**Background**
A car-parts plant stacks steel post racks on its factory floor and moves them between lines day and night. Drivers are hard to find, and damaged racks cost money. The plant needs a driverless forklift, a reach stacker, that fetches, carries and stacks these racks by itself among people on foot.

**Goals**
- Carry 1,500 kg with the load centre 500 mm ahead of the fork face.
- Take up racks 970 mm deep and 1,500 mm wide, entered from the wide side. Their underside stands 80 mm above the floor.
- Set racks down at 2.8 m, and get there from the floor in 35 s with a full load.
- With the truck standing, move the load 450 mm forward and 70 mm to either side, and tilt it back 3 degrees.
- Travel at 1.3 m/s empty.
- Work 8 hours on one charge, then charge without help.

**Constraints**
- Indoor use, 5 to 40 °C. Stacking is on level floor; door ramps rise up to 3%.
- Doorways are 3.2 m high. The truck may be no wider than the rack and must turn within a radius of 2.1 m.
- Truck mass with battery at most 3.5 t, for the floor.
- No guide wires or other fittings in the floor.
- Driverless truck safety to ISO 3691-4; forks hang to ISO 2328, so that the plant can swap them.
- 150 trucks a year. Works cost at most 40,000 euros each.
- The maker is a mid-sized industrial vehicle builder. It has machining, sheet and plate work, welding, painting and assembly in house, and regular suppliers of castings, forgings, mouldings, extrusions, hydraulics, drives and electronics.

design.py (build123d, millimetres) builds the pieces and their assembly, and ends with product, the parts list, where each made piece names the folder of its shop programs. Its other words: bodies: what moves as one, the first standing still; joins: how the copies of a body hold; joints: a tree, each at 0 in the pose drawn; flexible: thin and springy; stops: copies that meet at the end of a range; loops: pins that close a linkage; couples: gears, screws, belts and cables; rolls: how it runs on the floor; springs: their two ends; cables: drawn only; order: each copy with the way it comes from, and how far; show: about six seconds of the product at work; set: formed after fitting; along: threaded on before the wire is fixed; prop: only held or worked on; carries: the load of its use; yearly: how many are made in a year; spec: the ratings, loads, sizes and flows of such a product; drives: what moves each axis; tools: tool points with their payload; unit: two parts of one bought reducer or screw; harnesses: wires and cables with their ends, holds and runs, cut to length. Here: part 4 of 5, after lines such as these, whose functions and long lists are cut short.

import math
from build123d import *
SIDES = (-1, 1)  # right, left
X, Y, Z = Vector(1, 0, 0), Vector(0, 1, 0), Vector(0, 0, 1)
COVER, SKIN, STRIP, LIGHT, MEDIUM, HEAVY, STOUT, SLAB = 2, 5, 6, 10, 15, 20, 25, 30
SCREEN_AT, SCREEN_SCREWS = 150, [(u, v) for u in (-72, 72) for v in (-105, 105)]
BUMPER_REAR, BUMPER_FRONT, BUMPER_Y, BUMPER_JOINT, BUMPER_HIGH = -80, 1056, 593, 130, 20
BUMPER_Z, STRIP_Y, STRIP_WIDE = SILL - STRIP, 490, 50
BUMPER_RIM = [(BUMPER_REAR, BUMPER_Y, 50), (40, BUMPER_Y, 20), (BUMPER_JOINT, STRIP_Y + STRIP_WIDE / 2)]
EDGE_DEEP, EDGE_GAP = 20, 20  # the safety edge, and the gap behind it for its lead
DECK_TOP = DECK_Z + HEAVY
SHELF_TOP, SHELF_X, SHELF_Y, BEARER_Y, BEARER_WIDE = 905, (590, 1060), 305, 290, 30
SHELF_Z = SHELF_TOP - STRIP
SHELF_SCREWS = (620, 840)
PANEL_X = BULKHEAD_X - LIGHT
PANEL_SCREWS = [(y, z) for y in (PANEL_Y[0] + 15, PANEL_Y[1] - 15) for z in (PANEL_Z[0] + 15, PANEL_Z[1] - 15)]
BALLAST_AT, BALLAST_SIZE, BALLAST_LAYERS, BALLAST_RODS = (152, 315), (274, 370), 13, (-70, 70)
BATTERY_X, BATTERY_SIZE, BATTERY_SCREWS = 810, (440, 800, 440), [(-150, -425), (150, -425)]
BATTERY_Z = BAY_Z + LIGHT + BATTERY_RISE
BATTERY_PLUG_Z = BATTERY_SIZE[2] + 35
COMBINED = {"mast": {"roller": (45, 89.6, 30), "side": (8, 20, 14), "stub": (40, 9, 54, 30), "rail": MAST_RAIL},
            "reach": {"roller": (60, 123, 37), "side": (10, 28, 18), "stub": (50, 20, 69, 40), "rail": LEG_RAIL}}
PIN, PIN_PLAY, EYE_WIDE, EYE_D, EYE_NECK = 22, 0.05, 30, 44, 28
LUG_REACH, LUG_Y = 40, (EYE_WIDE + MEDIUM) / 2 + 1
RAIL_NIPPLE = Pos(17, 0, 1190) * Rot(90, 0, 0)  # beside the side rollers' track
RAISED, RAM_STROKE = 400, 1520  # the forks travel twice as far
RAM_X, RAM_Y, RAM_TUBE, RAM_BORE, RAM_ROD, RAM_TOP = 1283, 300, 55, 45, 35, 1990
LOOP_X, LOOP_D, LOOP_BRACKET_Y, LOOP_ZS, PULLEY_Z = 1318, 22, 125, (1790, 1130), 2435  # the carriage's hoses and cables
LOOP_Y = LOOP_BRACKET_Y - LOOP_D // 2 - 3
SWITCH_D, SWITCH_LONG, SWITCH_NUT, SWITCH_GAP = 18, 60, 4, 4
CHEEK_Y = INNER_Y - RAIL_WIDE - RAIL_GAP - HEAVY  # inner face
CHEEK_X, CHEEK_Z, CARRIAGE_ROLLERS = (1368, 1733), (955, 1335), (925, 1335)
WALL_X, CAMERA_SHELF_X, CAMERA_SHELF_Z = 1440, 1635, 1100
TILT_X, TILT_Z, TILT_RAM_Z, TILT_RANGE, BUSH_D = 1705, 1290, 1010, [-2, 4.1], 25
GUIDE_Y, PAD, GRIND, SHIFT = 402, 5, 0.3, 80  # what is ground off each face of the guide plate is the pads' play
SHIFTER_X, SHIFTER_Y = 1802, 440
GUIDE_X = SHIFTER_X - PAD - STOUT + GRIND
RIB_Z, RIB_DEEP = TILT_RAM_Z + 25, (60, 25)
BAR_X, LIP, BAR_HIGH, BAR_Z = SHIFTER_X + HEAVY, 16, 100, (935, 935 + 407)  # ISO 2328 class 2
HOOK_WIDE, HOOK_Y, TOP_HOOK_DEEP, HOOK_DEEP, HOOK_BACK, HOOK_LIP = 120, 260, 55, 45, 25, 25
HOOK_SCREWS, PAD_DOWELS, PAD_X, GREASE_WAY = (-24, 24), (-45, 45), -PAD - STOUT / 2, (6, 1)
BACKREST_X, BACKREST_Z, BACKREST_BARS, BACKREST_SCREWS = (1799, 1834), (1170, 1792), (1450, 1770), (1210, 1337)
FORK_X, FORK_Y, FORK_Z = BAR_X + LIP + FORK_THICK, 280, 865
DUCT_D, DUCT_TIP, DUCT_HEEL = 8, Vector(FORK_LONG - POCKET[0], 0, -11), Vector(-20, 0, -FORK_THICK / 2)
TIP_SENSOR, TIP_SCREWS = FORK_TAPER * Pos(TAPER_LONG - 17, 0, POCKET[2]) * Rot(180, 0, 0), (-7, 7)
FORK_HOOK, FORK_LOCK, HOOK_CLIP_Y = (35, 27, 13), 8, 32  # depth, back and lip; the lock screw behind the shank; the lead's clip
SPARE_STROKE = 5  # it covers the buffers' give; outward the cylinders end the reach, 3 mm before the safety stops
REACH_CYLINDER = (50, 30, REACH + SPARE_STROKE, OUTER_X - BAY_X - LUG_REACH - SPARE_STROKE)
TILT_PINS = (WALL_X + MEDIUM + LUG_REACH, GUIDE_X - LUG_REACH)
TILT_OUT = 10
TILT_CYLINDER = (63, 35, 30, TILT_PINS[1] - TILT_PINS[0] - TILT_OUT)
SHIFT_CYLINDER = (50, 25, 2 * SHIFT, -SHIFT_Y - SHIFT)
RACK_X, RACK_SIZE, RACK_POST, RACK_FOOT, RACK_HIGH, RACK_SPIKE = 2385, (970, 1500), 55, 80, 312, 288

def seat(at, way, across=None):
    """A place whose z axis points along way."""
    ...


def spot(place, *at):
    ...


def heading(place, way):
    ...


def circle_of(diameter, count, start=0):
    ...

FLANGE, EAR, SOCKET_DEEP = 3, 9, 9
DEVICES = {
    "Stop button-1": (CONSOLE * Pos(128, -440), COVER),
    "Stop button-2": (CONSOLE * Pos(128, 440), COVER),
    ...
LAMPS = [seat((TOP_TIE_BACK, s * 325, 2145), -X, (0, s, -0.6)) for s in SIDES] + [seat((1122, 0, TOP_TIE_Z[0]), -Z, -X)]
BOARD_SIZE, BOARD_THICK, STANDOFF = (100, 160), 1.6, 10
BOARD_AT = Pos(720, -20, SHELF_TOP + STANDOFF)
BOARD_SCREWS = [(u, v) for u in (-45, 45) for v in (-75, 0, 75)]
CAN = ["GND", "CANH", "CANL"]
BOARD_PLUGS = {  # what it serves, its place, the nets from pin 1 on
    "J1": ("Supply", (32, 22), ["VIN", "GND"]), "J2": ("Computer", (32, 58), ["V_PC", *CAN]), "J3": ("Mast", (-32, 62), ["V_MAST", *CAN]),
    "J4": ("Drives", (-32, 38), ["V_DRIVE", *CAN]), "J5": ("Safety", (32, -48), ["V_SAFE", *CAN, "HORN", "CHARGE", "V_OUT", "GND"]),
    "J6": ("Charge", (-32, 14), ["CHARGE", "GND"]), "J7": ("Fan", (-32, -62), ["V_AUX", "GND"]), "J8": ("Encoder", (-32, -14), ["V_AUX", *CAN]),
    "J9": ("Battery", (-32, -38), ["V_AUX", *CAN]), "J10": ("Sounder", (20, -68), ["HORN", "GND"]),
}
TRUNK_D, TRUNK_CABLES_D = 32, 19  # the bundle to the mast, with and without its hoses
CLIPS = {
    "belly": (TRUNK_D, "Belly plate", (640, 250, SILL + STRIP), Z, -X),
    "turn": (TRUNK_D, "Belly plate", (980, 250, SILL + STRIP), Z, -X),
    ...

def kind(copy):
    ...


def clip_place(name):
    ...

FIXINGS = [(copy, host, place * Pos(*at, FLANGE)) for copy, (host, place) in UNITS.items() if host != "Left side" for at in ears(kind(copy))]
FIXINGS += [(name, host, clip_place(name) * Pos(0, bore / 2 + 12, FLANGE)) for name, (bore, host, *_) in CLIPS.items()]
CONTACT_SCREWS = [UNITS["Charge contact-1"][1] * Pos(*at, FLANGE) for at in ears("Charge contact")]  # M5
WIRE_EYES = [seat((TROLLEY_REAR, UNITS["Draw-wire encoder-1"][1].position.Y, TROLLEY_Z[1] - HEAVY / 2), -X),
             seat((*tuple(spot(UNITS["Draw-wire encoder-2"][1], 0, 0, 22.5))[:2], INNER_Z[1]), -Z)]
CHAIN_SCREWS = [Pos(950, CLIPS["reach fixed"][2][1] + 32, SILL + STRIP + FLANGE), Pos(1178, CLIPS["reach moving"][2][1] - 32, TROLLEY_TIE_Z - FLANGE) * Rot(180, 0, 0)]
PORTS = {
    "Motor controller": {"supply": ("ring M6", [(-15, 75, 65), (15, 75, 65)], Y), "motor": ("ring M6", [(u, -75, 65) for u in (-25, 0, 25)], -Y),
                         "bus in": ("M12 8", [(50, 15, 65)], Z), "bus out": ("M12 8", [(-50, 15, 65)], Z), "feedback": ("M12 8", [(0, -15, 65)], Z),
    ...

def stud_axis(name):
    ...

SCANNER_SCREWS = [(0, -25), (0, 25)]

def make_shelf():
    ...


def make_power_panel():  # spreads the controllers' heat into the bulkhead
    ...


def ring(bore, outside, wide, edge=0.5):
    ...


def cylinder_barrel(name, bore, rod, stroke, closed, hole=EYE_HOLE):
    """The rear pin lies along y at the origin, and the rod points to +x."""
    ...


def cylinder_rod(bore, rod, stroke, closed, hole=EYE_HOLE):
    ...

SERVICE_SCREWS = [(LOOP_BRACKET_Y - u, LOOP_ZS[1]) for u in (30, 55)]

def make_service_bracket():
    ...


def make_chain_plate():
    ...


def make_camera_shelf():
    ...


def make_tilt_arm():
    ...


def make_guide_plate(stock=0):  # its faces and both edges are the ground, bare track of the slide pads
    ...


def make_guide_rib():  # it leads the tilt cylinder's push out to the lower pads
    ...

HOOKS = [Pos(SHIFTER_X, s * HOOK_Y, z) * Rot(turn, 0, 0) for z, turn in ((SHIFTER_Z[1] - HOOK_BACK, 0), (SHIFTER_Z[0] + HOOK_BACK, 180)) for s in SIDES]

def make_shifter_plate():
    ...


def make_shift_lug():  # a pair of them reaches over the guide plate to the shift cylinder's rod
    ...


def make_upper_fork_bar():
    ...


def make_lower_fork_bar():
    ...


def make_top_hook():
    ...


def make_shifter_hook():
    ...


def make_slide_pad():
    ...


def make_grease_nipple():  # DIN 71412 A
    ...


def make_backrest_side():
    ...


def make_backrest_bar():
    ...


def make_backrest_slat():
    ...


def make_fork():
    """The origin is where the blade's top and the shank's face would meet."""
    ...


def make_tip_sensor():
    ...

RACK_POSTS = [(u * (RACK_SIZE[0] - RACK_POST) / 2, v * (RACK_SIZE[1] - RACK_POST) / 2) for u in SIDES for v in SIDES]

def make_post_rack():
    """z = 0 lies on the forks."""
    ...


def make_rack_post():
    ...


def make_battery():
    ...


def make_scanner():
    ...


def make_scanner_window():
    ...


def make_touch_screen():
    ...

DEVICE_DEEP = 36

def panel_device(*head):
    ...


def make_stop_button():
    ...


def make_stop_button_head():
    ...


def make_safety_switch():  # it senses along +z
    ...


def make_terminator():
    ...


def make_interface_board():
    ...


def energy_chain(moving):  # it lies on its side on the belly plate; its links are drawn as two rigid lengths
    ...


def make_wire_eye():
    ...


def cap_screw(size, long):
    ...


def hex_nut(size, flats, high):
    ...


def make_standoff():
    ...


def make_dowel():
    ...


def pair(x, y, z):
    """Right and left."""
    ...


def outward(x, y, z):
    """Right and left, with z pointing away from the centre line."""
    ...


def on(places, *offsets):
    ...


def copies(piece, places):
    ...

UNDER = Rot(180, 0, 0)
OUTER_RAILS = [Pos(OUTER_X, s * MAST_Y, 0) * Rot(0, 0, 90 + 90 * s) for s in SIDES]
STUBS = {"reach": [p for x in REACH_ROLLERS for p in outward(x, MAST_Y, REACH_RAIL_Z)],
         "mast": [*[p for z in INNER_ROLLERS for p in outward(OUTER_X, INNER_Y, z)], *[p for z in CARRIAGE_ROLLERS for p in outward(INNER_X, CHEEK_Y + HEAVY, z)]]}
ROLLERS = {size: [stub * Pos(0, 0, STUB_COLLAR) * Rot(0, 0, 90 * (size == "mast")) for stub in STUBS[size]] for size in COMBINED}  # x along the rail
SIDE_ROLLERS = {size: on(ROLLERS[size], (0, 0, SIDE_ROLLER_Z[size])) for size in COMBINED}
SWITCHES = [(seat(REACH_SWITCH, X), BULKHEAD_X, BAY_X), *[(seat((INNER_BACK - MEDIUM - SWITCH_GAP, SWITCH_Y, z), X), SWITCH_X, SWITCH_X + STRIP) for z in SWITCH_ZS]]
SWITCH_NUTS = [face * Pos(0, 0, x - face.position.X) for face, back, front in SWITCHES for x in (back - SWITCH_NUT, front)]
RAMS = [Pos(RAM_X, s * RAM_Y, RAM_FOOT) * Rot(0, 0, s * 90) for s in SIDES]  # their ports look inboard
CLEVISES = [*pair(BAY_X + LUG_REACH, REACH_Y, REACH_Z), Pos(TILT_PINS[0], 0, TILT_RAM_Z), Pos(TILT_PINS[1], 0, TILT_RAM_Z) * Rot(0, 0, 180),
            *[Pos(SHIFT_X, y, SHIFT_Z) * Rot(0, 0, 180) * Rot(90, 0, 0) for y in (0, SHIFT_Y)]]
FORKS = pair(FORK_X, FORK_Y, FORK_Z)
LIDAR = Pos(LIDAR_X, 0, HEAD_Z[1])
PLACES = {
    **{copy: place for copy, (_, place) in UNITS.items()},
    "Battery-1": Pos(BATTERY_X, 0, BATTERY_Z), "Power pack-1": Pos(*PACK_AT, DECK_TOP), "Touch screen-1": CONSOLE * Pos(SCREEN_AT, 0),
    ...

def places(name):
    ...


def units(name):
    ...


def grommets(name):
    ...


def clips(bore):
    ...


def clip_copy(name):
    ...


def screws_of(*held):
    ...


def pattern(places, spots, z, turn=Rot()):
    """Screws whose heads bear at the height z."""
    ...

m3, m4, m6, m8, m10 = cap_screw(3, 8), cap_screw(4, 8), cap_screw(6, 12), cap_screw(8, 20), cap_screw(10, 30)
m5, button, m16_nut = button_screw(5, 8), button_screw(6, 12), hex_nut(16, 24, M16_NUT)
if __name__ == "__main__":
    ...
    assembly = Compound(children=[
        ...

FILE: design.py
        Pos(0, 0, CHEEK_Z[0]) * make_chain_plate(),  # Chain plate-1
        Pos(0, 0, CAMERA_SHELF_Z) * make_camera_shelf(),  # Camera shelf-1
        Pos() * make_service_bracket(),  # Service bracket-1
        *copies(m6, [seat((WALL_X - STRIP, *at), -X) for at in SERVICE_SCREWS]),  # Bracket screw
        *copies(ring(PIN, BUSH_D + 0.05, HEAVY, 0.3), outward(TILT_X, CHEEK_Y, TILT_Z)),  # Tilt bush
        PLACES["Tilt barrel-1"] * cylinder_barrel("Tilt barrel", *TILT_CYLINDER, BUSH_D),  # Tilt barrel-1
        PLACES["Tilt barrel-1"] * Pos(TILT_OUT, 0, 0) * cylinder_rod(*TILT_CYLINDER, BUSH_D),  # Tilt rod-1
        *copies(ring(PIN, BUSH_D + 0.05, EYE_WIDE, 0.3), [seat((x, -EYE_WIDE / 2, TILT_RAM_Z), Y) for x in TILT_PINS]),  # Eye bush
        Pos(GUIDE_X, 0, 0) * make_guide_plate(),  # Guide plate-1
        Pos(GUIDE_X, 0, RIB_Z) * make_guide_rib(),  # Guide rib-1
        *copies(make_tilt_arm(), on(pair(0, CHEEK_Y + HEAVY / 2, 0), (0, -HEAVY - 1), (0, HEAVY + 1))),  # Tilt arm
        PLACES["Shift barrel-1"] * cylinder_barrel("Shift barrel", *SHIFT_CYLINDER),  # Shift barrel-1
        PLACES["Shift barrel-1"] * Pos(SHIFT, 0, 0) * cylinder_rod(*SHIFT_CYLINDER),  # Shift rod-1
        Pos(SHIFTER_X, 0, 0) * make_shifter_plate(),  # Shifter plate-1
        *copies(make_shift_lug(), on(CLEVISES[-1:], (0, -LUG_Y), (0, LUG_Y))),  # Shift lug
        Pos(BAR_X + LIP / 2, 0, BAR_Z[1] - BAR_HIGH / 2) * make_upper_fork_bar(),  # Upper fork bar-1
        *copies(make_lower_fork_bar(), pair(BAR_X + LIP / 2, (SHIFTER_Y + 45) / 2, BAR_Z[0] + BAR_HIGH / 2)),  # Lower fork bar
        *copies(make_top_hook(), HOOKS[:2]),  # Top hook
        *copies(make_shifter_hook(), HOOKS[2:]),  # Shifter hook
        *copies(make_slide_pad(), HOOKS),  # Slide pad
        *copies(make_dowel(), on(HOOKS, *[(PAD_X, v, HOOK_BACK - 28) for v in PAD_DOWELS])),  # Pad dowel
        *copies(make_grease_nipple(), on(HOOKS, (PAD_X, 0, HOOK_BACK)) + [rail * RAIL_NIPPLE for rail in OUTER_RAILS]),  # Grease nipple
        *copies(cap_screw(12, 60), [hook * seat((-HOOK_DEEP, v, HOOK_BACK / 2), -X) for hook in HOOKS[2:] for v in HOOK_SCREWS]),  # Hook screw
        *copies(make_backrest_side(), pair(0, SHIFTER_Y + LIGHT / 2, 0)),  # Backrest side
        *copies(make_backrest_bar(), [Pos(BACKREST_X[1] - LIGHT, 0, z) for z in BACKREST_BARS]),  # Backrest bar
        *copies(make_backrest_slat(), [Pos(BACKREST_X[1] - LIGHT, 146 * k, sum(BACKREST_BARS) / 2) for k in range(-2, 3)]),  # Backrest slat
        *copies(m10, [p for z in BACKREST_SCREWS for p in outward(SHIFTER_X + HEAVY / 2, SHIFTER_Y + LIGHT, z)]),  # Backrest screw
        *copies(make_fork(), FORKS),  # Fork
        *copies(cap_screw(8, 35), pair(BAR_X + LIP - FORK_LOCK, FORK_Y, BAR_Z[1] + FORK_HOOK[1])),  # Fork lock screw
        *copies(make_tip_sensor(), [fork * TIP_SENSOR for fork in FORKS]),  # Tip sensor
        *copies(m3, pattern([fork * TIP_SENSOR for fork in FORKS], [(0, v) for v in TIP_SCREWS], 3)),  # Tip sensor screw
        Pos(RACK_X, 0, FORK_Z) * make_post_rack(),  # Post rack-1
        *copies(make_rack_post(), pattern([Pos(RACK_X, 0, FORK_Z)], RACK_POSTS, RACK_HIGH - 100)),  # Rack post

        PLACES["Battery-1"] * make_battery(),  # Battery-1
        *copies(m10, pattern(places("Battery"), BATTERY_SCREWS, 0)),  # Battery screw
        Pos(PANEL_X, 0, 0) * make_power_panel(),  # Power panel-1
        *copies(m8, [seat((PANEL_X, y, z), -X) for y, z in PANEL_SCREWS]),  # Panel screw
        Pos(0, 0, SHELF_Z) * make_shelf(),  # Shelf-1
        *copies(m6, [p for x in SHELF_SCREWS for p in pair(x, BEARER_Y, SHELF_TOP)]),  # Shelf screw
        BOARD_AT * make_interface_board(),  # Interface board-1
        *copies(make_standoff(), pattern([BOARD_AT], BOARD_SCREWS, -STANDOFF)),  # Standoff
        *copies(m3, pattern([BOARD_AT], BOARD_SCREWS, BOARD_THICK)),  # Board screw
        *units("Motor controller"),  # Motor controller
        *units("Main fuse"),  # Main fuse
        *units("Main contactor"),  # Main contactor
        *units("Fuse block"),  # Fuse block
        *units("Computer"),  # Computer
        *units("Safety controller"),  # Safety controller
        *units("Converter"),  # Converter
        *units("Fan"),  # Fan
        *units("Draw-wire encoder"),  # Draw-wire encoder
        *units("Charge contact"),  # Charge contact
        *units("Charge contactor"),  # Charge contactor
        *copies(m5, CONTACT_SCREWS),  # Contact screw
        *copies(make_wire_eye(), WIRE_EYES),  # Wire eye
        *grommets("Wall grommet"),  # Wall grommet
        *grommets("Deck grommet"),  # Deck grommet
        *grommets("Small deck grommet"),  # Small deck grommet
        *grommets("Shelf grommet"),  # Shelf grommet
        *grommets("Pole grommet"),  # Pole grommet
        *units("Mast valve block"),  # Mast valve block
        *units("Carriage valve block"),  # Carriage valve block
        *units("Bus module"),  # Bus module
        PLACES["Bus module-2"] * seat(*PORTS["Bus module"]["bus out"][1], Y) * make_terminator(),  # Terminator-1
        *copies(make_safety_switch(), [face for face, *_ in SWITCHES]),  # Safety switch
        *copies(hex_nut(SWITCH_D, 24, SWITCH_NUT), SWITCH_NUTS),  # Switch nut
        *units("Camera"),  # Camera
        Pos() * energy_chain(False),  # Energy chain-1
        Pos() * energy_chain(True),  # Energy chain moving run-1
        *copies(m6, CHAIN_SCREWS),  # Energy chain screw
        *clips(TRUNK_D),  # Trunk clip
        *clips(TRUNK_CABLES_D),  # Mast cable clip
        *clips(22),  # Hose clip
        *clips(16),  # Bundle clip
        *clips(12),  # Loom clip
        *clips(6),  # Cable clip
        *copies(m6, [place for _, _, place in FIXINGS]),  # Fixing screw
        *copies(make_scanner(), places("Scanner")),  # Scanner
        *copies(make_scanner_window(), on(places("Scanner"), (0, 0, 50))),  # Scanner window
        *copies(m6, pattern(places("Scanner"), SCANNER_SCREWS, -STRIP, UNDER)),  # Scanner screw
        PLACES["Touch screen-1"] * make_touch_screen(),  # Touch screen-1
        *copies(m4, pattern(places("Touch screen"), SCREEN_SCREWS, -COVER, UNDER)),  # Screen screw
        *copies(make_stop_button(), places("Stop button")),  # Stop button
        *copies(make_stop_button_head(), places("Stop button")),  # Stop button head
        PLACES["Key switch-1"] * panel_device((15, 0), (15, 10, 2), (9, 10), (9, 15), (0, 15)),  # Key switch-1
        PLACES["Reset button-1"] * panel_device((15, 0), (15, 10, 2), (11, 10), (11, 8), (0, 8)),  # Reset button-1
        PLACES["Antenna-1"] * panel_device((35, 0), (35, 18, 12), (0, 18)),  # Antenna-1
        PLACES["Sounder-1"] * panel_device((15, 0), (15, 30, 3), (0, 30)),  # Sounder-1
        PLACES["Status lamp-1"] * panel_device((20, 0), (20, 24, 16), (0, 24)),  # Status lamp-1
        *copies(hex_nut(22, 27, 6), [place * Pos(0, 0, -thick) * UNDER for place, thick in DEVICES.values()]),  # Panel nut
    ])


# ---------------------------------------------------------------- wiring and hoses
# 48 V, 110 A: battery - main fuse - contactor - fuse block - traction controller (75 A), pump controller (75 A), steering servo (18 A); it only creeps while it lifts.
# 48 V, 10 A: the battery's control outlet - converter, which the key switch enables.
# Charging, 60 A: side contact - charge contactor - battery. The safety controller closes that contactor only when the truck stands docked.
# 24 V, 15 A, of which 10.3 A are drawn at most: converter - interface board, with plug-in blade fuses for the computer (3 A on 5 A), the safety controller's logic and
# sensors (1.4 A on 2 A), its outputs (3.2 A on 5 A), the mast (1.4 A on 2 A), the drives' logic (0.5 A on 2 A), and fan, encoder and battery bus (0.4 A on 2 A).
# Controller 1 feeds the traction motor and its encoder, and from its 48 V side, by a short-circuit-proof 2 A driver and a plug of its own, the brake (0.9 A).
# Controller 2 feeds the pump motor and its encoder; the steering servo has its own drive.
# The safety controller reads four stop buttons, three scanners, two safety edges, the reset button, the wheel's speed, the steering angle, and both channels each of the
# reach switch and the two height switches, and is on the bus. Four complementary pairs to each scanner choose one of 16 sets of fields by speed, angle, reach and height.
# It allows more than 0.3 m/s only while the reach switch and the upper height switch are damped, and mutes the front scanner only while the lower one alone is.
# A stop drops five pulse-tested outputs, each on cores of its own: STO1 and STO2 of all drives, with which the brake falls in; the main contactor, whose mirror
# contact is read back; the valve supply of both bus modules; and the blocking valve of the lift rams. Only the reset button restarts it after a stop button.
# The bus ends in the steering servo's terminator and the one on bus module 2. Caps close the unused sockets. Where several cables share an M12 plug they are one moulded splitter lead
# Bus module 1 has the mast's valve coils, lift encoder and lamps; bus module 2 the carriage's coils, potentiometers and fork tip sensors.
# The computer feeds the screen, and by PoE the lidar and the camera. Oil: power pack - mast valve block - lift, reach and carriage valve block - tilt, shift.
# Hoses are SAE 100R17, 210 bar: 11, 13 and 15 mm across, for bends of 45, 55 and 65 mm radius.

def port(copy, name, **more):
    """The end of a lead at a unit's socket, studs or oil ports."""
    sort, mouths, out = PORTS[kind(copy)][name]
    pins = [spot(PLACES[copy], *at) for at in mouths]
    end = {"on": copy, "by": sort, "at": list(sum(pins, Vector()) / len(pins)), "out": list(heading(PLACES[copy], out)), "keyed": "numbered sleeve", **more}
    if len(pins) > 1:
        end["pins"] = {str(k): list(at) for k, at in enumerate(pins, 1)}
    if sort.startswith("ring"):
        end["row"] = list(heading(PLACES[copy], stud_axis(kind(copy))))
    return end


def tail(copy, place=None, at=(0, 0, -DEVICE_DEEP), out=-Z):
    """Where a unit's own lead leaves it."""
    place = PLACES[copy] if place is None else place
    return {"on": copy, "by": "lead", "at": list(spot(place, *at)), "out": list(heading(place, out))}


def edge_lead(k, side):
    return tail(f"Safety edge-{k}", Pos(), (BUMPER_JOINT + EDGE_GAP / 2, side * BUMPER_RIM[-1][1], BUMPER_Z - BUMPER_HIGH / 2), Y * -side)


def switch_lead(k):
    return tail(f"Safety switch-{k}", SWITCHES[k - 1][0], (0, 0, -SWITCH_LONG))


def header(ref):
    return {"board": "Interface board-1", "ref": ref, "keyed": "numbered sleeve"}


def breakout(at, along):
    return {"at": list(at), "along": list(along)}


def clipped(name):
    return {"by": clip_copy(name), "at": list(spot(clip_place(name), 0, 0, CLIPS[name][0] / 2 + FLANGE)), "along": list(CLIPS[name][4])}


def wrapped(*via, cover="ties"):
    return {"via": list(via), "cover": cover}


def harness(name, after, ends, runs, cables=(), wires=(), holds=()):
    stations = [k for leg in runs for k in (leg["via"] if isinstance(leg, dict) else leg) if isinstance(k, str)]
    return {"name": name, "after": after, "ends": ends, "holds": {k: clipped(k) for k in stations if k in CLIPS} | dict(holds), "runs": runs, "cables": list(cables), "wires": list(wires)}


def lead(name, after, start, via, end, **contents):
    """A harness without branches."""
    return harness(name, after, {"a": start, "b": end}, [["a", *via, "b"]], **contents)


def cable(sort, nets, amps, start="a", end="b", pins="12345678", far_pins="12345678", d=6):
    colours = ("brown", "blue", "white", "black", "grey", "pink", "green", "yellow", "red", "violet", "orange", "grey-pink")
    return {"kind": sort, "d": d, "from": start, "to": end, "cores": [[*core, amps] for core in zip(nets.split(), pins, far_pins, colours)]}


def scanner_cable(start="a", end="b"):
    pins = [str(k) for k in range(1, 13)]
    return cable("12x0.14 screened robot cable", SAFETY, 0.2, start, end, pins, pins, 6.3)


def switch_cable(name, start, end, pins="1234"):
    return cable(SENSOR, f"V_SAFE {name}2 GND {name}1", 0.05, start, end, pins, d=5)


def bus(supply, amps, start="a", end="b", pins="1234", switched=""):
    """CAN and a supply, to the M12 pins of CiA 303-1; a pair that the safety controller switches takes pins 6 and 7."""
    nets = [supply, *CAN, *switched.split()]
    twisted = cable(f"{len(nets)}x0.5 screened twisted-pair robot cable", " ".join(nets), amps, start, end, pins, M12_CAN)
    for core in twisted["cores"][2:4]:
        core[-1] = 0.05
    return twisted


def ready(sort, start="a", end="b", d=6, amps=0.3):
    return {"kind": sort, "d": d, "from": start, "to": end, "amps": amps}


def hoses(d, count=2, start="a", end="b"):
    return [{"kind": "black compact wire-braid hydraulic hose", "d": d, "from": start, "to": end} for _ in range(count)]


def pair_of(size, amps, nets=("+48V", "0V")):
    return [[net, f"a.{k}", f"b.{k}", f"{size} {colour}", amps] for k, net, colour in zip((1, 2), nets, ("red", "black"))]


def phases(motor, size, amps):
    return [[f"{motor} {phase}", f"a.{k}", f"b.{k}", f"{size} mm2 flex black", amps] for k, phase in enumerate("UVW", 1)]


M12_CAN, ETHERNET, SIGNAL, SENSOR, TWIN = "234567", "Cat6 drag chain cable", "8x0.25 screened cable", "4x0.34 robot cable", "2x0.5 cable"
COILS = "VALVE1 VALVE2 VALVE3 VALVE4 RETURN1 RETURN2"
SAFETY, EDGE_PINS = "V_SAFE GND OSSD1 OSSD2 " + " ".join(f"FIELD_{name}1 FIELD_{name}2" for name in "ABCD"), ("13", "14")
STO, VALVE_SUPPLY, SINE = "STO1 STO2", "VALVE+ VALVE-", "V_SAFE GND SIN{0}+ SIN{0}- COS{0}+ COS{0}-"
PANEL_IN, SHELF_IN, MAST_IN, FORKS_ON = "Panel screw-1", screws_of("left top")[0], "Pin circlip-2", "Backrest screw-2"

HARNESSES = [
    # Power
    harness("Battery lead", "Battery screw-1", {"a": port("Battery-1", "power"), "plus": port("Main fuse-1", "in"), "minus": port("Fuse block-1", "minus")},
            [["a", 215, "split"], ["split", 165, [482, -305, 790], "plus"], ["split", 495, [450, -335, 805], [425, -220, 940], [470, -110, 1005], "minus"]],
            holds={"split": breakout((530, -350, BATTERY_Z + BATTERY_PLUG_Z), -X)},
            wires=[["+BAT", "a.1", "plus.1", "50 mm2 flex red", 110], ["0V", "a.2", "minus.1", "50 mm2 flex black", 110]]),
    lead("Fuse link", PANEL_IN, port("Main fuse-1", "out"), [108], port("Main contactor-1", "in"), wires=[["+FUSED", "a.1", "b.1", "50 mm2 flex red", 110]]),
    lead("Contactor link", PANEL_IN, port("Main contactor-1", "out"), [99], port("Fuse block-1", "plus"), wires=[["+48V", "a.1", "b.1", "50 mm2 flex red", 110]]),
    lead("Traction supply", PANEL_IN, port("Fuse block-1", "traction"), [195], port("Motor controller-1", "supply"), wires=pair_of("35 mm2 flex", 75)),
    lead("Pump supply", PANEL_IN, port("Fuse block-1", "pump"), [140], port("Motor controller-2", "supply"), wires=pair_of("35 mm2 flex", 75)),
    lead("Steering supply", PANEL_IN, port("Fuse block-1", "steering"), [455, [410, 50, 980], [410, 20, 790]], port("Steering servo-1", "supply"), wires=pair_of("4 mm2", 18)),
    lead("Traction phases", PANEL_IN, port("Motor controller-1", "motor"), [555, [415, -95, 630], [340, -95, 700], [250, -70, 775], [160, -20, 760]], port("Traction motor-1", "phases"),
         wires=phases("traction", 35, 75)),
    lead("Pump phases", PANEL_IN, port("Motor controller-2", "motor"), [435, [465, 190, 630], [450, 262, 750]], port("Power pack-1", "phases"), wires=phases("pump", 35, 75)),
    harness("Charge lead", "Battery screw-1", {"a": port("Charge contact-1", "lead"), "in": port("Charge contactor-1", "in"), "out": port("Charge contactor-1", "out"),
                                               "b": port("Battery-1", "charge", keyed="red housing, keyed against the grey one")},
            [["a", 375, [700, 400, 775], "charge left", 380, "charge right", 280, [620, -250, 776], "b"], ["charge left", 185, "in"], ["charge right", 175, "out"]],
            wires=[["+DOCK", "a.1", "in.1", "25 mm2 flex red", 60], ["+CHARGE", "out.1", "b.1", "25 mm2 flex red", 60], ["0V", "a.2", "b.2", "25 mm2 flex black", 60]]),
    lead("Control supply", SHELF_IN, port("Battery-1", "control"), [575, [1075, -230, 790], [1080, -60, 850], [1080, -35, 930], [1040, -35, 1030]], port("Converter-1", "in"),
         wires=pair_of("1.5 mm2", 6.5, ("+CONTROL", "0V"))),
    lead("Board supply", SHELF_IN, port("Converter-1", "out"), [170, [790, -5, 970]], header("J1"), wires=pair_of("AWG14", 10.3, ("VIN", "GND"))),

    # Signals in the body
    harness("Drive control", SHELF_IN,
            {"a": header("J4"), "b": port("Motor controller-1", "bus in"), "stop": port("Safety controller-1", "drives"), "coil": port("Main contactor-1", "coil"),
             "speed in": port("Safety controller-1", "speed"), "speed": port("Traction motor-1", "speed"),
             "angle in": port("Safety controller-1", "angle"), "angle": port("Steering servo-1", "angle")},
            [["stop", 170, "gather"], ["speed in", 180, "gather"], ["angle in", 215, "gather"], wrapped("gather", 305, "drives"), ["a", 315, [670, -30, 1050], "drives"],
             ["drives", 120, [500, -135, 1135], "coil"], wrapped("drives", 340, [410, -130, 1070], "drop"), ["drop", 140, "b"],
             ["drop", 445, [380, -175, 640], "speed"], ["drop", 455, [400, -185, 620], "angle"]],
            [bus("V_DRIVE", 0.5), cable(TWIN, STO, 0.1, "stop", far_pins="67", d=5), cable(SENSOR, "MAIN+ MAIN- TEST1 MIRROR", 0.5, "stop", "coil", "3456"),
             cable(SIGNAL, SINE.format(1), 0.1, "speed in", "speed"), cable(SIGNAL, SINE.format(2) + " DATA+ DATA-", 0.1, "angle in", "angle")],
            holds={"gather": breakout((820, -200, 1100), (-3, 1, 0)), "drop": breakout((365, -160, 900), -Z)}),
    lead("Charge coil", SHELF_IN, header("J6"), [245, [630, 25, 990]], port("Charge contactor-1", "coil"), cables=[cable(TWIN, "CHARGE GND", 0.5, d=5)]),
    lead("Pump bus", PANEL_IN, port("Motor controller-1", "bus out"), [205, [355, 20, 795]], port("Motor controller-2", "bus in"), cables=[bus("V_DRIVE", 0.3, pins=M12_CAN, switched=STO)]),
    lead("Steering bus", PANEL_IN, port("Motor controller-2", "bus out"), [360, [350, 170, 740], [350, 140, 640], [405, 140, 575]], port("Steering servo-1", "bus"),
         cables=[bus("V_DRIVE", 0.2, pins=M12_CAN, switched=STO)]),
    lead("Traction feedback", PANEL_IN, port("Motor controller-1", "feedback"), [250, [372, -50, 730], [372, -15, 660]], port("Traction motor-1", "sensor", exit=[0, 0, 1]),
         cables=[cable(SENSOR, "+5V GND A B", 0.1, far_pins="1324")]),
    lead("Brake lead", PANEL_IN, port("Motor controller-1", "brake"), [160], port("Traction brake-1", "coil"), cables=[cable(TWIN, "BRAKE+ BRAKE-", 0.9, d=5)]),
    lead("Pump feedback", PANEL_IN, port("Motor controller-2", "feedback"), [340, [365, 135, 820], [395, 180, 975]], port("Power pack-1", "sensor"), cables=[cable(SENSOR, "+5V GND A B", 0.1, far_pins="1324")]),
    harness("Right loom", SHELF_IN, {"a": port("Safety controller-1", "scanner 1"), "b": port("Scanner-1", "data"), "edge": edge_lead(1, -1),
                                     "board": header("J8"), "encoder": port("Draw-wire encoder-1", "bus", exit=[-1, 0, 0]),
                                     "reach port": port("Safety controller-1", "reach"), "reach": switch_lead(1)},
            [["reach port", 380, [900, -285, 1060], [790, -275, 950], "shelf right"],
             ["a", 170, "shelf right"], ["board", 435, [740, -110, 1040], [780, -235, 960], "shelf right"], wrapped("shelf right", 280, [615, -275, 1010], "right top", 460, [470, -410, 1040], "right wall"),
             ["right wall", 750, [400, -445, 500], [309, -428, 360], [290, -440, 200], "right castor", 195, "b"], ["right castor", 190, [150, -455, 100], "edge"],
             ["right wall", 510, [450, -330, 510], "deck", 340, [410, -250, 170], "encoder"], ["deck", 310, [400, -250, 330], [430, -170, 235], "reach"]],
            [scanner_cable(), cable(TWIN, "EDGE1+ EDGE1-", 0.1, end="edge", pins=EDGE_PINS, d=5), bus("V_AUX", 0.1, "board", "encoder"), switch_cable("REACH", "reach port", "reach")],
            holds={"deck": breakout((400, -250, DECK_TOP + 10), -Z)}),
    harness("Left loom", SHELF_IN, {"a": port("Safety controller-1", "scanner 2"), "b": port("Scanner-2", "data"), "edge": edge_lead(2, 1)},
            [["a", 630, [930, 0, 1090], [780, 250, 960], "shelf left", 275, [615, 285, 1010], "left top", 475, [480, 400, 1075], [505, 480, 950], "left wall",
              780, [420, 487, 620], [315, 445, 500], [309, 428, 360], [290, 440, 200], "left castor", 195, "b"], ["left castor", 190, [150, 455, 100], "edge"]],
            [scanner_cable(), cable(TWIN, "EDGE2+ EDGE2-", 0.1, end="edge", pins=EDGE_PINS, d=5)]),
    lead("Computer lead", SHELF_IN, header("J2"), [245, [765, 70, 1010], [830, 80, 1010]], port("Computer-1", "supply", exit=[0, 0, 1]), cables=[bus("V_PC", 3)]),
    lead("Safety lead", SHELF_IN, header("J5"), [215, [770, -100, 995]], port("Safety controller-1", "board"),
         cables=[cable("8x0.5 screened twisted-pair cable", " ".join(BOARD_PLUGS["J5"][2]), 3.2, d=7.5)]),
    lead("Battery bus", SHELF_IN, header("J9"), [475, [660, -125, 1000], [625, -200, 902], [675, -200, 800]], port("Battery-1", "bus"), cables=[bus("V_AUX", 0.1)]),
    lead("Fan lead", SHELF_IN, header("J7"), [420, [670, -170, 1040], [595, -325, 1120]], port("Fan-1", "lead"), cables=[cable(TWIN, "V_AUX GND", 0.2, d=5)]),
    lead("Sounder lead", SHELF_IN, header("J10"), [350, [790, -95, 965], [890, -100, 915], "shelf front", 470, [1095, -170, 870], [1035, -390, 780]], tail("Sounder-1"), cables=[cable(TWIN, "HORN GND", 0.1)]),
    harness("Console right", "Console screw-1", {"a": port("Safety controller-1", "stop 1"), "b": tail("Stop button-1"), "reset": tail("Reset button-1"),
                                                 "enable": port("Converter-1", "key"), "key": tail("Key switch-1")},
            [["a", 170, "shelf console right"], ["enable", 260, [810, -130, 920], "shelf console right"], ["shelf console right", 280, [615, -215, 1010], "console right"],
             ["console right", 450, [380, -340, 1065], [250, -425, 1040], "b"], ["console right", 335, [310, -230, 1050], "key"], ["console right", 340, [310, -180, 1050], "reset"]],
            [cable(SENSOR, "TEST1 STOP1 TEST2 STOP2", 0.1), cable(TWIN, "RESET+ RESET-", 0.1, end="reset", pins="56", d=5), cable(TWIN, "KEY+ KEY-", 0.1, "enable", "key")]),
    harness("Console left", "Console screw-1", {"a": port("Safety controller-1", "stop 2"), "b": tail("Stop button-2"), "video": port("Computer-1", "screen"),
                                                "screen": port("Touch screen-1", "data"), "radio": port("Computer-1", "radio"), "antenna": tail("Antenna-1")},
            [["a", 515, [870, -30, 1090], [790, 115, 960], "shelf console left"], ["video", 135, "shelf console left"], ["radio", 160, "shelf console left"],
             ["shelf console left", 275, [615, 132, 1010], "console left"], ["console left", 525, [380, 290, 1075], [250, 425, 1040], "b"],
             ["console left", 390, [330, 40, 1000], "screen"], ["console left", 355, [310, 215, 1050], "antenna"]],
            [cable(SENSOR, "TEST1 STOP3 TEST2 STOP4", 0.1), ready("USB cable with a 24 V pair", "video", "screen", amps=0.4), ready("coax", "radio", "antenna", 5, 0.1)]),
    harness("Front stops", SHELF_IN, {"a": port("Safety controller-1", "stop 3"), "right": tail("Stop button-3"), "left": tail("Stop button-4")},
            [["a", 125, "front stops", 385, [985, -270, 820], [1020, -390, 775], "right"], ["front stops", 390, [985, -120, 885], "left stop", 370, [1030, 290, 810], [1030, 390, 775], "left"]],
            [cable(SENSOR, "TEST1 STOP5 TEST2 STOP6", 0.1, end="right"), cable(SENSOR, "TEST1 STOP7 TEST2 STOP8", 0.1, end="left", pins="5678")]),

    # From the body to the mast through the reach chain, and on to the carriage over the hose pulley, which rises with the chain sheaves
    harness("Mast trunk", SHELF_IN,
            {"a": header("J3"), "b": port("Bus module-1", "bus in"), "bus out": port("Bus module-1", "bus out"), "bus in": port("Bus module-2", "bus in", exit=[1, 0, 0]),
             "lidar port": port("Computer-1", "lidar", fitted_in_place=True), "lidar": tail("Lidar-1", LIDAR, (0, 0, 0)), "camera port": port("Computer-1", "camera"), "camera": port("Camera-1", "data"),
             "scanner port": port("Safety controller-1", "scanner 3"), "scanner": port("Scanner-3", "data", exit=[0, 0, 1]),
             "stop": port("Safety controller-1", "valves"), "block": port("Mast valve block-1", "block"),
             "height port": port("Safety controller-1", "height"), "low": switch_lead(2), "travel": switch_lead(3),
             "pump": port("Power pack-1", "oil"), "valves": port("Mast valve block-1", "supply"), "oil out": port("Mast valve block-1", "carriage"), "oil in": port("Carriage valve block-1", "supply")},
            [["a", 340, [730, 110, 1010], [775, 185, 945], "shelf mast"], ["lidar port", 131, "shelf mast"], ["camera port", 135, "shelf mast"],
             ["scanner port", 660, [920, -40, 1125], [790, 190, 1000], "shelf mast"], ["stop", 615, [870, -60, 1115], [780, 170, 1000], "shelf mast"],
             ["height port", 710, [930, -50, 1135], [800, 200, 1010], "shelf mast"],
             wrapped("shelf mast", 280, [615, 230, 1010], "mast top", 580, [470, 240, 1050], [500, 250, 720], "mast wall", 260, "deck"),
             ["pump", 395, [386, 215, 660], "deck"], wrapped("deck", 485, [410, 220, 200], [542, 250, 115], "belly", 342, "turn", 340, [1090, 150, 98], "reach fixed"),
             {"via": ["reach fixed", 1070, [705, 50, 94], [595, -60, 96], [705, -170, 98], "reach moving"], "chain": True},
             wrapped("reach moving", 245, [1255, -172, 135], "foot"), ["foot", 260, "valves"], ["foot", 195, "block"], ["foot", 270, [1275, -125, 290], "scanner"],
             wrapped("foot", 260, [1292, -200, 370], "lower tie", 370, [1265, -205, 650], "waist"), ["oil out", 360, "waist"],
             wrapped("waist", 200, "chest", 335, "middle tie", 170, "neck", 300, [1305, -135, 1690], "lift fixed"), ["chest", 310, "b"], ["bus out", 180, "neck"],
             ["foot", 280, [1262, -248, 440], "low"], ["lower tie", 125, [1258, -243, 570], "travel"],
             ["neck", 280, "lidar cable", 1115, [1225, -40, 2010], [1164, 0, 2120], [1162, 0, 2210], [1165, 0, 2650], [1142, 0, 2716], [1085, 0, 2725], "lidar"],
             wrapped("lift fixed", 2286, *[[LOOP_X, -y, PULLEY_Z + z] for y, z in circle_of(2 * LOOP_Y, 16)[:9]], "lift moving", 180, [1350, LOOP_Y, 1055], "wall", cover="braid"),
             ["wall", 170, "oil in"], ["wall", 295, [1530, 60, 1075], [1545, -10, 1115], "bus in"], ["wall", 255, [1530, 80, 1060], [1565, 40, 1125], "camera"]],
            [bus("V_MAST", 1.4), bus("V_MAST", 0.9, "bus out", "bus in", M12_CAN, VALVE_SUPPLY), ready(ETHERNET, "lidar port", "lidar"), ready(ETHERNET, "camera port", "camera"),
             scanner_cable("scanner port", "scanner"), switch_cable("LOW", "height port", "low"), switch_cable("TRAVEL", "height port", "travel", "5678"),
             cable("2x0.5 robot cable", VALVE_SUPPLY, 1.7, "stop", far_pins="67", d=5),
             cable("2x0.5 robot cable", "BLOCK+ BLOCK-", 0.9, "stop", "block", "34", d=5), *hoses(15, 2, "pump", "valves"), *hoses(11, 2, "oil out", "oil in")],
            holds={"deck": breakout((385, 205, DECK_TOP + 30), -Z), "foot": breakout((1285, -175, 250), Z), "neck": breakout((1262, -205, 1530), Z), "wall": breakout((1430, LOOP_Y, 1030), X),
                   **{name: {"tie": "Lift barrel-1", **breakout((RAM_X, 40 - RAM_Y, z), Z)} for name, z in (("waist", 850), ("chest", 1050))}}),

    # On the mast
    *[lead(f"Lift hose {k}", MAST_IN, port("Mast valve block-1", f"lift {k}"), via,
           {"on": f"Lift barrel-{k}", "by": "fitting", "at": list(spot(ram, 3 - RAM_TUBE / 2, 0, 22)), "out": list(heading(ram, -X))}, cables=hoses(13, 1))
      for k, ram, via in zip((1, 2), RAMS, ([390, [1255, -70, 320]], [340, [1275, 110, 320]]))],
    *[lead(f"Reach hoses {k}", MAST_IN, port("Mast valve block-1", f"reach {k}"), [920, [1230, s * 90, 800], [1155, s * 210, 1030], [1160, s * 335, 1025], [1255, s * 367, 990]],
           port(f"Reach barrel-{k}", "oil"), cables=hoses(11)) for k, s in enumerate(SIDES, 1)],
    lead("Mast coils", MAST_IN, port("Bus module-1", "coils"), [680], port("Mast valve block-1", "coils"), cables=[cable(SIGNAL, COILS + " +10V PRESSURE", 0.9)]),
    lead("Lift encoder lead", MAST_IN, port("Bus module-1", "drop"), [250, [1275, 140, 1180]], port("Draw-wire encoder-2", "bus"), cables=[bus("V_MAST", 0.1, pins=M12_CAN)]),

    lead("Status lamp lead", MAST_IN, port("Bus module-1", "a"), [320, [1290, -90, 1200], [1300, -210, 1265]], tail("Status lamp-1"), cables=[cable(TWIN, "STATUS GND", 0.1, pins="43", d=5)]),
    harness("Lamp loom", MAST_IN, {"a": port("Bus module-1", "lamps"), **{f"lamp {k}": tail(f"Spot lamp-{k}", LAMPS[k - 1], (-8, 30 * s, 36), Y * s) for k, s in ((1, -1), (2, 1), (3, 1))}},
            [["a", 338, "lamp cable", 275, "split"], ["split", 240, "right lamp", 175, [1162, -265, 2095], "lamp 1"], ["split", 165, "left lamp", 175, [1162, 265, 2095], "lamp 2"], ["split", 165, [1165, 70, 2085], "lamp 3"]],
            [cable(TWIN, f"SPOT{k} GND", 0.3, end=f"lamp {k}", pins=pins, d=5) for k, pins in ((1, "12"), (2, "34"), (3, "56"))], holds={"split": breakout((1225, 40, 2030), Z)}),

    # On the carriage
    lead("Tilt hoses", FORKS_ON, port("Carriage valve block-1", "tilt"), [325, [1605, 140, 1160], [1612, 140, 1050]], port("Tilt barrel-1", "oil"), cables=hoses(11)),
    lead("Shift hoses", FORKS_ON, port("Carriage valve block-1", "shift"), [370, [1510, 55, 1370], [1600, -55, 1385]], port("Shift barrel-1", "oil"), cables=hoses(11)),
    lead("Carriage coils", FORKS_ON, port("Bus module-2", "coils", exit=[1, 0, 0]), [295, [1590, 10, 1245], [1615, 100, 1242]], port("Carriage valve block-1", "coils"), cables=[cable(SIGNAL, COILS, 0.9)]),
    lead("Tilt sensor lead", FORKS_ON, port("Bus module-2", "a", exit=[1, 0, 0]), [290, [1560, -70, 1140], [1565, -110, 1055]], port("Tilt barrel-1", "sensor"),
         cables=[cable(SENSOR, "+10V GND TILT", 0.1, pins="532")]),
    lead("Shift sensor lead", FORKS_ON, port("Bus module-2", "d", exit=[1, 0, 0]), [290, [1590, -140, 1330]], port("Shift barrel-1", "sensor"), cables=[cable(SENSOR, "+10V GND SHIFT", 0.1, pins="532")]),
    *[lead(f"Tip sensor lead {k}", FORKS_ON, port("Bus module-2", socket, exit=[1, 0, 0], fitted_in_place=True),
           [*over, f"fork {k}", 455, [1645, s * 140, 930], [1780, s * 150, 885], f"hook {k}", 120, [1822, s * FORK_Y, 870], "heel", 1040], tail(f"Tip sensor-{k}", fork * TIP_SENSOR, (-14, 0, 4), -X),
           cables=[cable(SENSOR, f"V_MAST GND TIP{k}", 0.1, pins="134", d=5)],
           holds={"heel": {"by": "glue", "on": f"Fork-{k}", **breakout(spot(fork, 0, 0, DUCT_HEEL.Z), X)}})  # sealant closes the duct's mouth
      for k, s, fork, socket, over in zip((1, 2), SIDES, FORKS, "cb", ([185], [485, [1620, 30, 1290], [1645, 170, 1230]]))],
]

# ---------------------------------------------------------------- the product

def n(name, *numbers):
    return [f"{name}-{k}" for k in numbers or (1,)]


def run(name, last, first=1):
    return n(name, *range(first, last + 1))


def one(*names):
    return [f"{name}-1" for name in names]


def two(*names):
    return [f"{name}-{k}" for name in names for k in (1, 2)]


def carried(*hosts):
    """The units and clips on these pieces, with their screws."""
    held = [what for what, host, _ in FIXINGS if host in hosts]
    return [*dict.fromkeys(clip_copy(what) if what in CLIPS else what for what in held), *screws_of(*held)]


def made(material, finish, *names):
    return {name: {"folder": name.lower().replace(" ", "_"), "material": material, "finish": finish} for name in names}


def bought(name, material, finish, grams, threads=()):
    return {"bought": name, "material": material, "finish": finish, "grams": grams, **({"threads": threads} if threads else {})}


def standard(name, *pieces):
    return {piece: {"bought": name} for piece in pieces}


def locked(name, *pieces):
    """The small screws meet polycarbonate cases, which liquid thread lock would crack."""
    return standard(f"{name} with {'nylon patch' if name in PATCHED else 'thread lock'}", *pieces)


def threads(size, spots, way, long, male=False, pitch=None):
    pitch = pitch or {3: 0.5, 4: 0.7, 6: 1, 8: 1.25, 10: 1.5, 12: 1.75, 16: 2, 22: 1.5, 40: 1.5}[size]
    return [{"male": male, "d": size, "pitch": pitch, "from": Vector(at), "to": Vector(at) + way * long} for at in spots]


def put(what, way, travel=3000):
    return {"put": [what] if isinstance(what, str) else what, "from": way, "travel": travel}


def led(what, *path):
    return {"put": [what] if isinstance(what, str) else what, "path": path}


def group(name, *steps):
    return {"group": name, "steps": steps}


def fitted(host, away=None):  # a clip is only closed when its cable is laid
    """The steps that screw units and clips to a piece; away: how they get there, if not straight."""
    steps = []
    for what in dict.fromkeys(what for what, on_piece, _ in FIXINGS if on_piece == host):
        copy, way = (clip_copy(what), CLIPS[what][3]) if what in CLIPS else (what, heading(PLACES[what], Z))
        steps += [led(copy, way * 5, *away) if away else put(copy, way), led(screws_of(what), way * 70, *away or ())]
    return steps


def device(copy, *away):
    way = heading(PLACES[copy], Z)
    heads = [copy.replace("button", "button head")] if kind(copy) == "Stop button" else []
    return [put([copy, *heads], way, 300), led(f"Panel nut-{list(DEVICES).index(copy) + 1}", way * -250, *away)]


def hinge(name, on_body, at, axis, **more):
    return {"name": name, "type": "hinge", "on": on_body, "moves": more.pop("moves", name), "at": at, "axis": axis, **more}


def slide(name, on_body, moves, at, axis, span):
    return {"name": name, "type": "slide", "on": on_body, "moves": moves, "at": at, "axis": axis, "range": span}


ORANGE, BLACK, SLATE = "#f9651e paint", "#23262e paint", "#363c4e paint"
S355, S235, DC01 = "structural steel S355", "mild steel S235", "steel DC01"
RAIL_STEEL = "case-hardening steel 16MnCr5"
PATCHED = ("ISO4762 M3x8", "ISO4762 M4x8", "ISO4762 M6x12")
HANDS = [(1, -Y, "Right"), (2, Y, "Left")]

# Weldments: each copy, the way it comes into the jig, and what it is welded to.
# MAG fillets have a throat of 6 mm round axles, studs, lugs, ram pads, sheave plates and the guide rib, and 4 mm elsewhere.
# The top hooks and the trolley's sides are bevelled and welded through; the sides' outer seams and those in the skin are dressed flush.
# Under a ram pad the inner bead stops at the spigot's hole; the beads across the pad's rear end and between its top and the rail are ground to a slope.
# The lower fork bars are welded along their tops and ends only, clear of the forks' hooks; the battery guides are stitched midway between their rollers.
# Masts and tilt frame are pressed straight after welding, and the slewing bearing's seat is faced in the finished chassis.
# Beads and bevels are not drawn
CHASSIS = [
    ("Bulkhead-1", Z),
    *[(f"Cylinder lug-{k}", X, "Bulkhead-1") for k in (1, 2, 3, 4)],
    *[row for k, out, _ in HANDS for row in (
        (f"Leg plate-{k}", X, "Bulkhead-1"), (f"Stub axle-{k}", out, f"Leg plate-{k}"), (f"Reach rail-{k}", X, f"Leg plate-{k}", "Bulkhead-1"),
        (f"Wheel guard-{k}", out, f"Leg plate-{k}"), (f"Leg top-{k}", out, f"Leg plate-{k}"))],
    ("Belly plate-1", -Z, "Bulkhead-1", *two("Reach rail")),
    ("Battery floor-1", X + Z * 0.1, "Bulkhead-1", *two("Leg plate")),
    *[(copy, Y, "Battery floor-1") for copy in (*two("Battery guide"), "Battery stop-1")],
    ("Drive deck-1", -X, "Bulkhead-1"),
    ("Rear apron-1", -X, "Drive deck-1"),
    *[row for k, out, _ in HANDS for row in (
        (f"Tail weight-{k}", -Z, "Drive deck-1"), (f"Tail weight-{k + 2}", -Z, f"Tail weight-{k}"), (f"Tail weight-{k + 4}", -Z, f"Tail weight-{k + 2}"),
        (f"Castor plate-{k}", -Z, f"Tail weight-{k + 4}", "Rear apron-1"), (f"Deck gusset-{k}", -Z, "Bulkhead-1", "Drive deck-1"))],
    *[(f"{hand} side-1", out, "Bulkhead-1", "Battery floor-1", "Drive deck-1", "Rear apron-1", f"Castor plate-{k}", f"Leg top-{k}", f"Wheel guard-{k}") for k, out, hand in HANDS],
    ("Front wall-1", Z, "Right side-1", "Left side-1", *two("Leg top")),
    ("Bumper plate-1", -Z, "Rear apron-1", "Right side-1", "Left side-1"),
    *[row for k, out, hand in HANDS for row in (
        (f"Bumper rail-{k}", -Z, f"{hand} side-1", "Bulkhead-1"), (f"Lid ledge-{k}", Z, f"{hand} side-1"), (f"Console ledge-{k}", Z, f"{hand} side-1"),
        (f"Scanner hood-{k}", -X, f"{hand} side-1", f"Castor plate-{k}"))],
]
CHASSIS[5:5] = [(copy, X, "Bulkhead-1") for copy in two("Shelf bearer")]
CHASSIS += [(copy, -Y, "Right side-1") for copy in two("Hinge pin half")]
OUTER_MAST = [
    ("Lower tie-1", Z),
    *[(copy, X, "Lower tie-1") for copy in two("Outer rail")],
    ("Middle tie-1", -X, *two("Outer rail")),
    ("Top tie-1", -X, *two("Outer rail")),
    *[row for k, out, _ in HANDS for row in (
        (f"Trolley side-{k}", -X, f"Outer rail-{k}"), (f"Ram pad-{k}", out, f"Outer rail-{k}", f"Trolley side-{k}"), (f"Ram collar-{k}", -X, f"Outer rail-{k}", "Middle tie-1"),
        (f"Anchor hanger-{k}", -X, "Top tie-1"), (f"Eye stud-{k}", out, f"Outer rail-{k}"),
        (f"Reach roller stub-{k}", out, f"Trolley side-{k}"), (f"Reach roller stub-{k + 2}", out, f"Trolley side-{k}"))],
    ("Trolley rear tie-1", -Z, *two("Trolley side")),
    ("Trolley front tie-1", -Z, *two("Trolley side")),
    ("Scanner bracket-1", X, "Trolley front tie-1"),
    ("Anchor bar-1", -X, *two("Anchor hanger")),
    ("Loop bracket-1", -X, "Anchor bar-1"),
    ("Switch bracket-1", X, "Lower tie-1"),
]
INNER_MAST = [
    ("Mast head-1", Z),
    *[row for k, out, hand in HANDS for row in (
        (f"Sheave plate-{k}", -Z, "Mast head-1"), (f"Sheave gusset-{k}", -Z, "Mast head-1", f"Sheave plate-{k}"), (f"Rod socket-{k}", -Z, "Mast head-1"), (f"{hand} inner rail-1", -Z, "Mast head-1"),
        (f"Roller stub-{k}", out, f"{hand} inner rail-1"), (f"Roller stub-{k + 2}", out, f"{hand} inner rail-1"), (f"Sheave stub-{k}", [out * -30, X * -300], f"Sheave plate-{k}"))],
    ("Inner tie-1", -X, "Right inner rail-1", "Left inner rail-1"),
    ("Height cam-1", -X, "Right inner rail-1", "Inner tie-1"),  # welded along its sides; the tie's upper bead stops at it
    ("Pulley plate-1", X, "Mast head-1"),
    ("Sheave stub-3", -X, "Pulley plate-1"),
]
CARRIAGE = [  # the wall covers part of the upper stubs' welds, so it comes after them
    ("Chain plate-1", Z),
    *[row for k, out, _ in HANDS for row in (
        (f"Cheek-{k}", out, "Chain plate-1"), (f"Roller stub-{k + 4}", out, f"Cheek-{k}"), (f"Roller stub-{k + 6}", out, f"Cheek-{k}"))],
    ("Carriage wall-1", X, "Chain plate-1", *two("Cheek")),
    *[(copy, X, "Carriage wall-1") for copy in n("Cylinder lug", 5, 6)],
    ("Camera shelf-1", X, *two("Cheek")),
    ("Carriage top-1", Z, "Carriage wall-1", *two("Cheek")),
]
TILT_FRAME = [("Guide plate-1", Z), *[(copy, -X, "Guide plate-1") for copy in ("Guide rib-1", *n("Cylinder lug", 9, 10))],
              *[(copy, -X, "Guide plate-1", "Guide rib-1") for copy in (*run("Tilt arm", 4), *n("Cylinder lug", 7, 8))]]
SHIFTER = [("Shifter plate-1", Z), *[(copy, -X, "Shifter plate-1") for copy in two("Shift lug", "Top hook")],
           *[(copy, X, "Shifter plate-1") for copy in ("Upper fork bar-1", *two("Lower fork bar"))]]
BACKREST = [("Backrest bar-1", Z), *[(copy, Z, "Backrest bar-1") for copy in run("Backrest slat", 5)], ("Backrest bar-2", Z, *run("Backrest slat", 5)),
            *[(f"Backrest side-{k}", out, *two("Backrest bar")) for k, out, _ in HANDS]]
STACKS = [[*n("Counterweight", *range(k, 2 * BALLAST_LAYERS - 1, 2)), f"Counterweight top-{k}"] for k in (1, 2)]
PACKS = [[(stack[0], Z), *[(upper, Z, lower) for lower, upper in zip(stack, stack[1:])]] for stack in STACKS]
POLE = [("Pole foot-1", Z), ("Pole-1", Z, "Pole foot-1"), *[(f"Pole gusset-{k}", out, "Pole-1", "Pole foot-1") for k, out, _ in HANDS], ("Pole head-1", Z, "Pole-1")]
HATCH = [("Hatch-1", Z), *[(copy, -X, "Hatch-1") for copy in two("Hinge socket half")]]
WELDMENTS = [CHASSIS, OUTER_MAST, INNER_MAST, CARRIAGE, TILT_FRAME, SHIFTER, BACKREST, POLE, HATCH, *PACKS]


def members(*weldments):
    return [row[0] for weldment in weldments for row in weldment]


def welded(weldment):
    return [led(copy, *way) if isinstance(way, list) else put(copy, way) for copy, way, *_ in weldment]


def combined(size, k):
    """The stub, inner ring, roller and side roller of one combined bearing, and its setting screw."""
    prefix, before = ("reach ", len(STUBS["mast"])) if size == "reach" else ("", 0)
    return [*[f"{prefix}{part}-{k}".capitalize() for part in ("roller stub", "roller inner", "roller", "side roller")], f"Setting screw-{before + k}"]


def rollers(size, first):
    return [step for k in range(first, first + 4) for step in (put(combined(size, k)[1:4], Y * (-1) ** k), put(combined(size, k)[4], Y * -(-1) ** k, 80))]


def anchor(k):
    return [group(f"anchor {k}", put(f"Chain anchor-{k}", Z), put(f"Anchor nut-{k}", -Z, 100)), led(f"@anchor {k}", Z * 60, X * (600 if k < 3 else -600)),
            put(f"Anchor nut-{k + 4}", -Z, 45), put(f"Anchor lock nut-{k}", -Z, 30), put(f"Anchor split pin-{k}", -Y, 25)]


def switch(k, *away):
    return [group(f"switch {k}", put(f"Safety switch-{k}", X), put(f"Switch nut-{2 * k}", X, 60)), led(f"@switch {k}", X * 1500), led(f"Switch nut-{2 * k - 1}", X * -40, *away)]


# Rollers that run free: the copy, the body that carries it, its middle and its axis
ROLLING = [row for size in COMBINED for k, (main, side) in enumerate(zip(ROLLERS[size], SIDE_ROLLERS[size]), 1)
           for carrier in ["outer mast" if size == "reach" else "inner mast" if k <= 4 else "carriage"]
           for row in ((combined(size, k)[2], carrier, spot(main, 0, 0, COMBINED[size]["roller"][2] / 2), Y), (combined(size, k)[3], carrier, side.position, heading(side, Y)))]

GEARBOX = "upright helical and bevel wheel gearbox 24:1, 800 N m, 2400 kg wheel load, in oil, with taper roller bearings and lip seal"
TRACTION = "AC traction motor 48 V 3 kW, 3000 rpm, 9.5 N m rated, 24 N m peak, with sensor bearing and PL d sine-cosine encoder"
BRAKE = "spring-applied brake 32 N m, 48 V 40 W"
STEERING = "steering servo gearmotor 48 V 750 W, 100 N m rated, 150 N m peak, 60 rpm, with drive, two-channel safe torque off, PL d absolute encoder and planetary gearbox"
SLEWING = "sealed four-point slewing bearing 190 x 336 x 40, outer teeth module 3 x 110, ordered with a motor register, a dowel hole and slot"
# The truck stands on its drive wheel and load wheels; the castors only follow the floor until it leans.
CASTOR = "coil-sprung stabiliser castor 130 x 55 polyurethane, 200 N preload, 30 N/mm, solid after 12 mm, 900 kg"
FORK = "forged sensor fork 40 x 100 x 1070, ISO 2328 class 2 hooks, proof tested to ISO 2330, ordered with 110 mm drop, gun-drilled cable duct and tip pocket"
FOLLOWER = "sealed cam follower bearing KR19, 19 x 11, M8 stud"
MAST_ROLLER = "sealed combined mast roller bearing 45 x 89.6 x 30 with adjustable side roller, hardened, C0 72 kN radial, 15 kN axial"
REACH_ROLLER = "sealed combined mast roller bearing 60 x 123 x 37 with adjustable side roller, hardened, C0 160 kN radial, 36 kN axial"
RAM = "single-acting hydraulic cylinder 45/35 x 1520, 200 bar, with burst valve, end cushion and 130 mm gland"
LATCH_UNIT = "quarter-turn cabinet handle latch 128 x 32 with detents"
STOP = "IP65 mushroom stop switch, 22 mm mount, twist release, 2 NC, with lead"
SCANNER = "safety laser scanner 275 degrees, PL d, 16 field sets on four input pairs, 24 V 4 W"
LIDAR_UNIT = "3D navigation lidar 360 degrees, PoE 7 W, with lead"
LAMP = "LED warning spot lamp 24 V 6 W, M8 stud, with lead"
LIFT = [-RAISED, RAM_STROKE - RAISED]
# Pinned cylinders: name, barrel, sizes, how far the rod stands out, the bodies at the barrel's and at the rod's pin
CYLINDERS = [("right reach", "Reach barrel-1", REACH_CYLINDER, SPARE_STROKE, "outer mast", "chassis"), ("left reach", "Reach barrel-2", REACH_CYLINDER, SPARE_STROKE, "outer mast", "chassis"),
             ("tilt", "Tilt barrel-1", TILT_CYLINDER, TILT_OUT, "carriage", "tilt frame"), ("shift", "Shift barrel-1", SHIFT_CYLINDER, SHIFT, "tilt frame", "forks")]


def cylinder(name, sizes, barrel_grams, rod_grams):
    ends = "25 mm bushes" if name == "Tilt" else "22 mm pins"
    sold = "hydraulic cylinder {}/{} x {}, eye ends for {ends}, 180 bar, with holding valve".format(*sizes, ends=ends) + " and stroke potentiometer" * (name != "Reach")
    return {f"{name} barrel": bought(sold, "steel", BLACK, barrel_grams), f"{name} rod": bought(sold, "steel, hard chromed", "chrome", rod_grams)}


product = {
    "name": "Autonomous reach forklift AGV, 1.5 t",
    "yearly": 150,
    "pieces": {
        **made(S355, ORANGE, "Bulkhead", "Leg plate", "Leg top", "Belly plate", "Battery floor", "Drive deck", "Deck gusset", "Rear apron", "Castor plate"),
        **made(S235, ORANGE, "Right side", "Left side", "Front wall", "Wheel guard", "Battery guide", "Battery stop", "Tail weight", "Shelf bearer", "Lid ledge", "Console ledge"),
        **made(DC01, ORANGE, "Lid", "Rear cover", "Console"),
        **made(DC01, SLATE, "Hatch", "Wheel cap"),
        **made(S235, BLACK, "Bumper plate", "Bumper rail", "Counterweight", "Counterweight top", "Pole", "Pole foot", "Pole gusset", "Pole head", "Service bracket",
               "Scanner bracket", "Scanner hood", "Switch bracket", "Height cam", "Backrest side", "Backrest bar", "Backrest slat"),
        **made(S355, BLACK, "Cylinder lug", "Reach stop", "Trolley side", "Trolley rear tie", "Trolley front tie", "Ram pad", "Lower tie", "Middle tie", "Top tie",
               "Ram collar", "Anchor hanger", "Anchor bar", "Loop bracket", "Mast head", "Inner tie", "Rod socket", "Sheave plate", "Sheave gusset", "Pulley plate",
               "Cheek", "Carriage wall", "Carriage top", "Chain plate", "Camera shelf", "Guide plate", "Guide rib", "Tilt arm", "Shifter plate", "Upper fork bar", "Lower fork bar",
               "Top hook", "Shifter hook", "Stub axle", "Roller stub", "Reach roller stub", "Sheave stub", "Eye stud", "Shift lug", "Wheel hub"),
        **made(RAIL_STEEL, ORANGE, "Reach rail"),
        **made(RAIL_STEEL, BLACK, "Outer rail", "Right inner rail", "Left inner rail"),
        **made("aluminium 6061-T6", BLACK, "Hose pulley"),
        **made("alloy steel 42CrMo4", "zinc steel", "Pivot pin"),
        **made("steel C45", "blackened steel", "Sheave"),
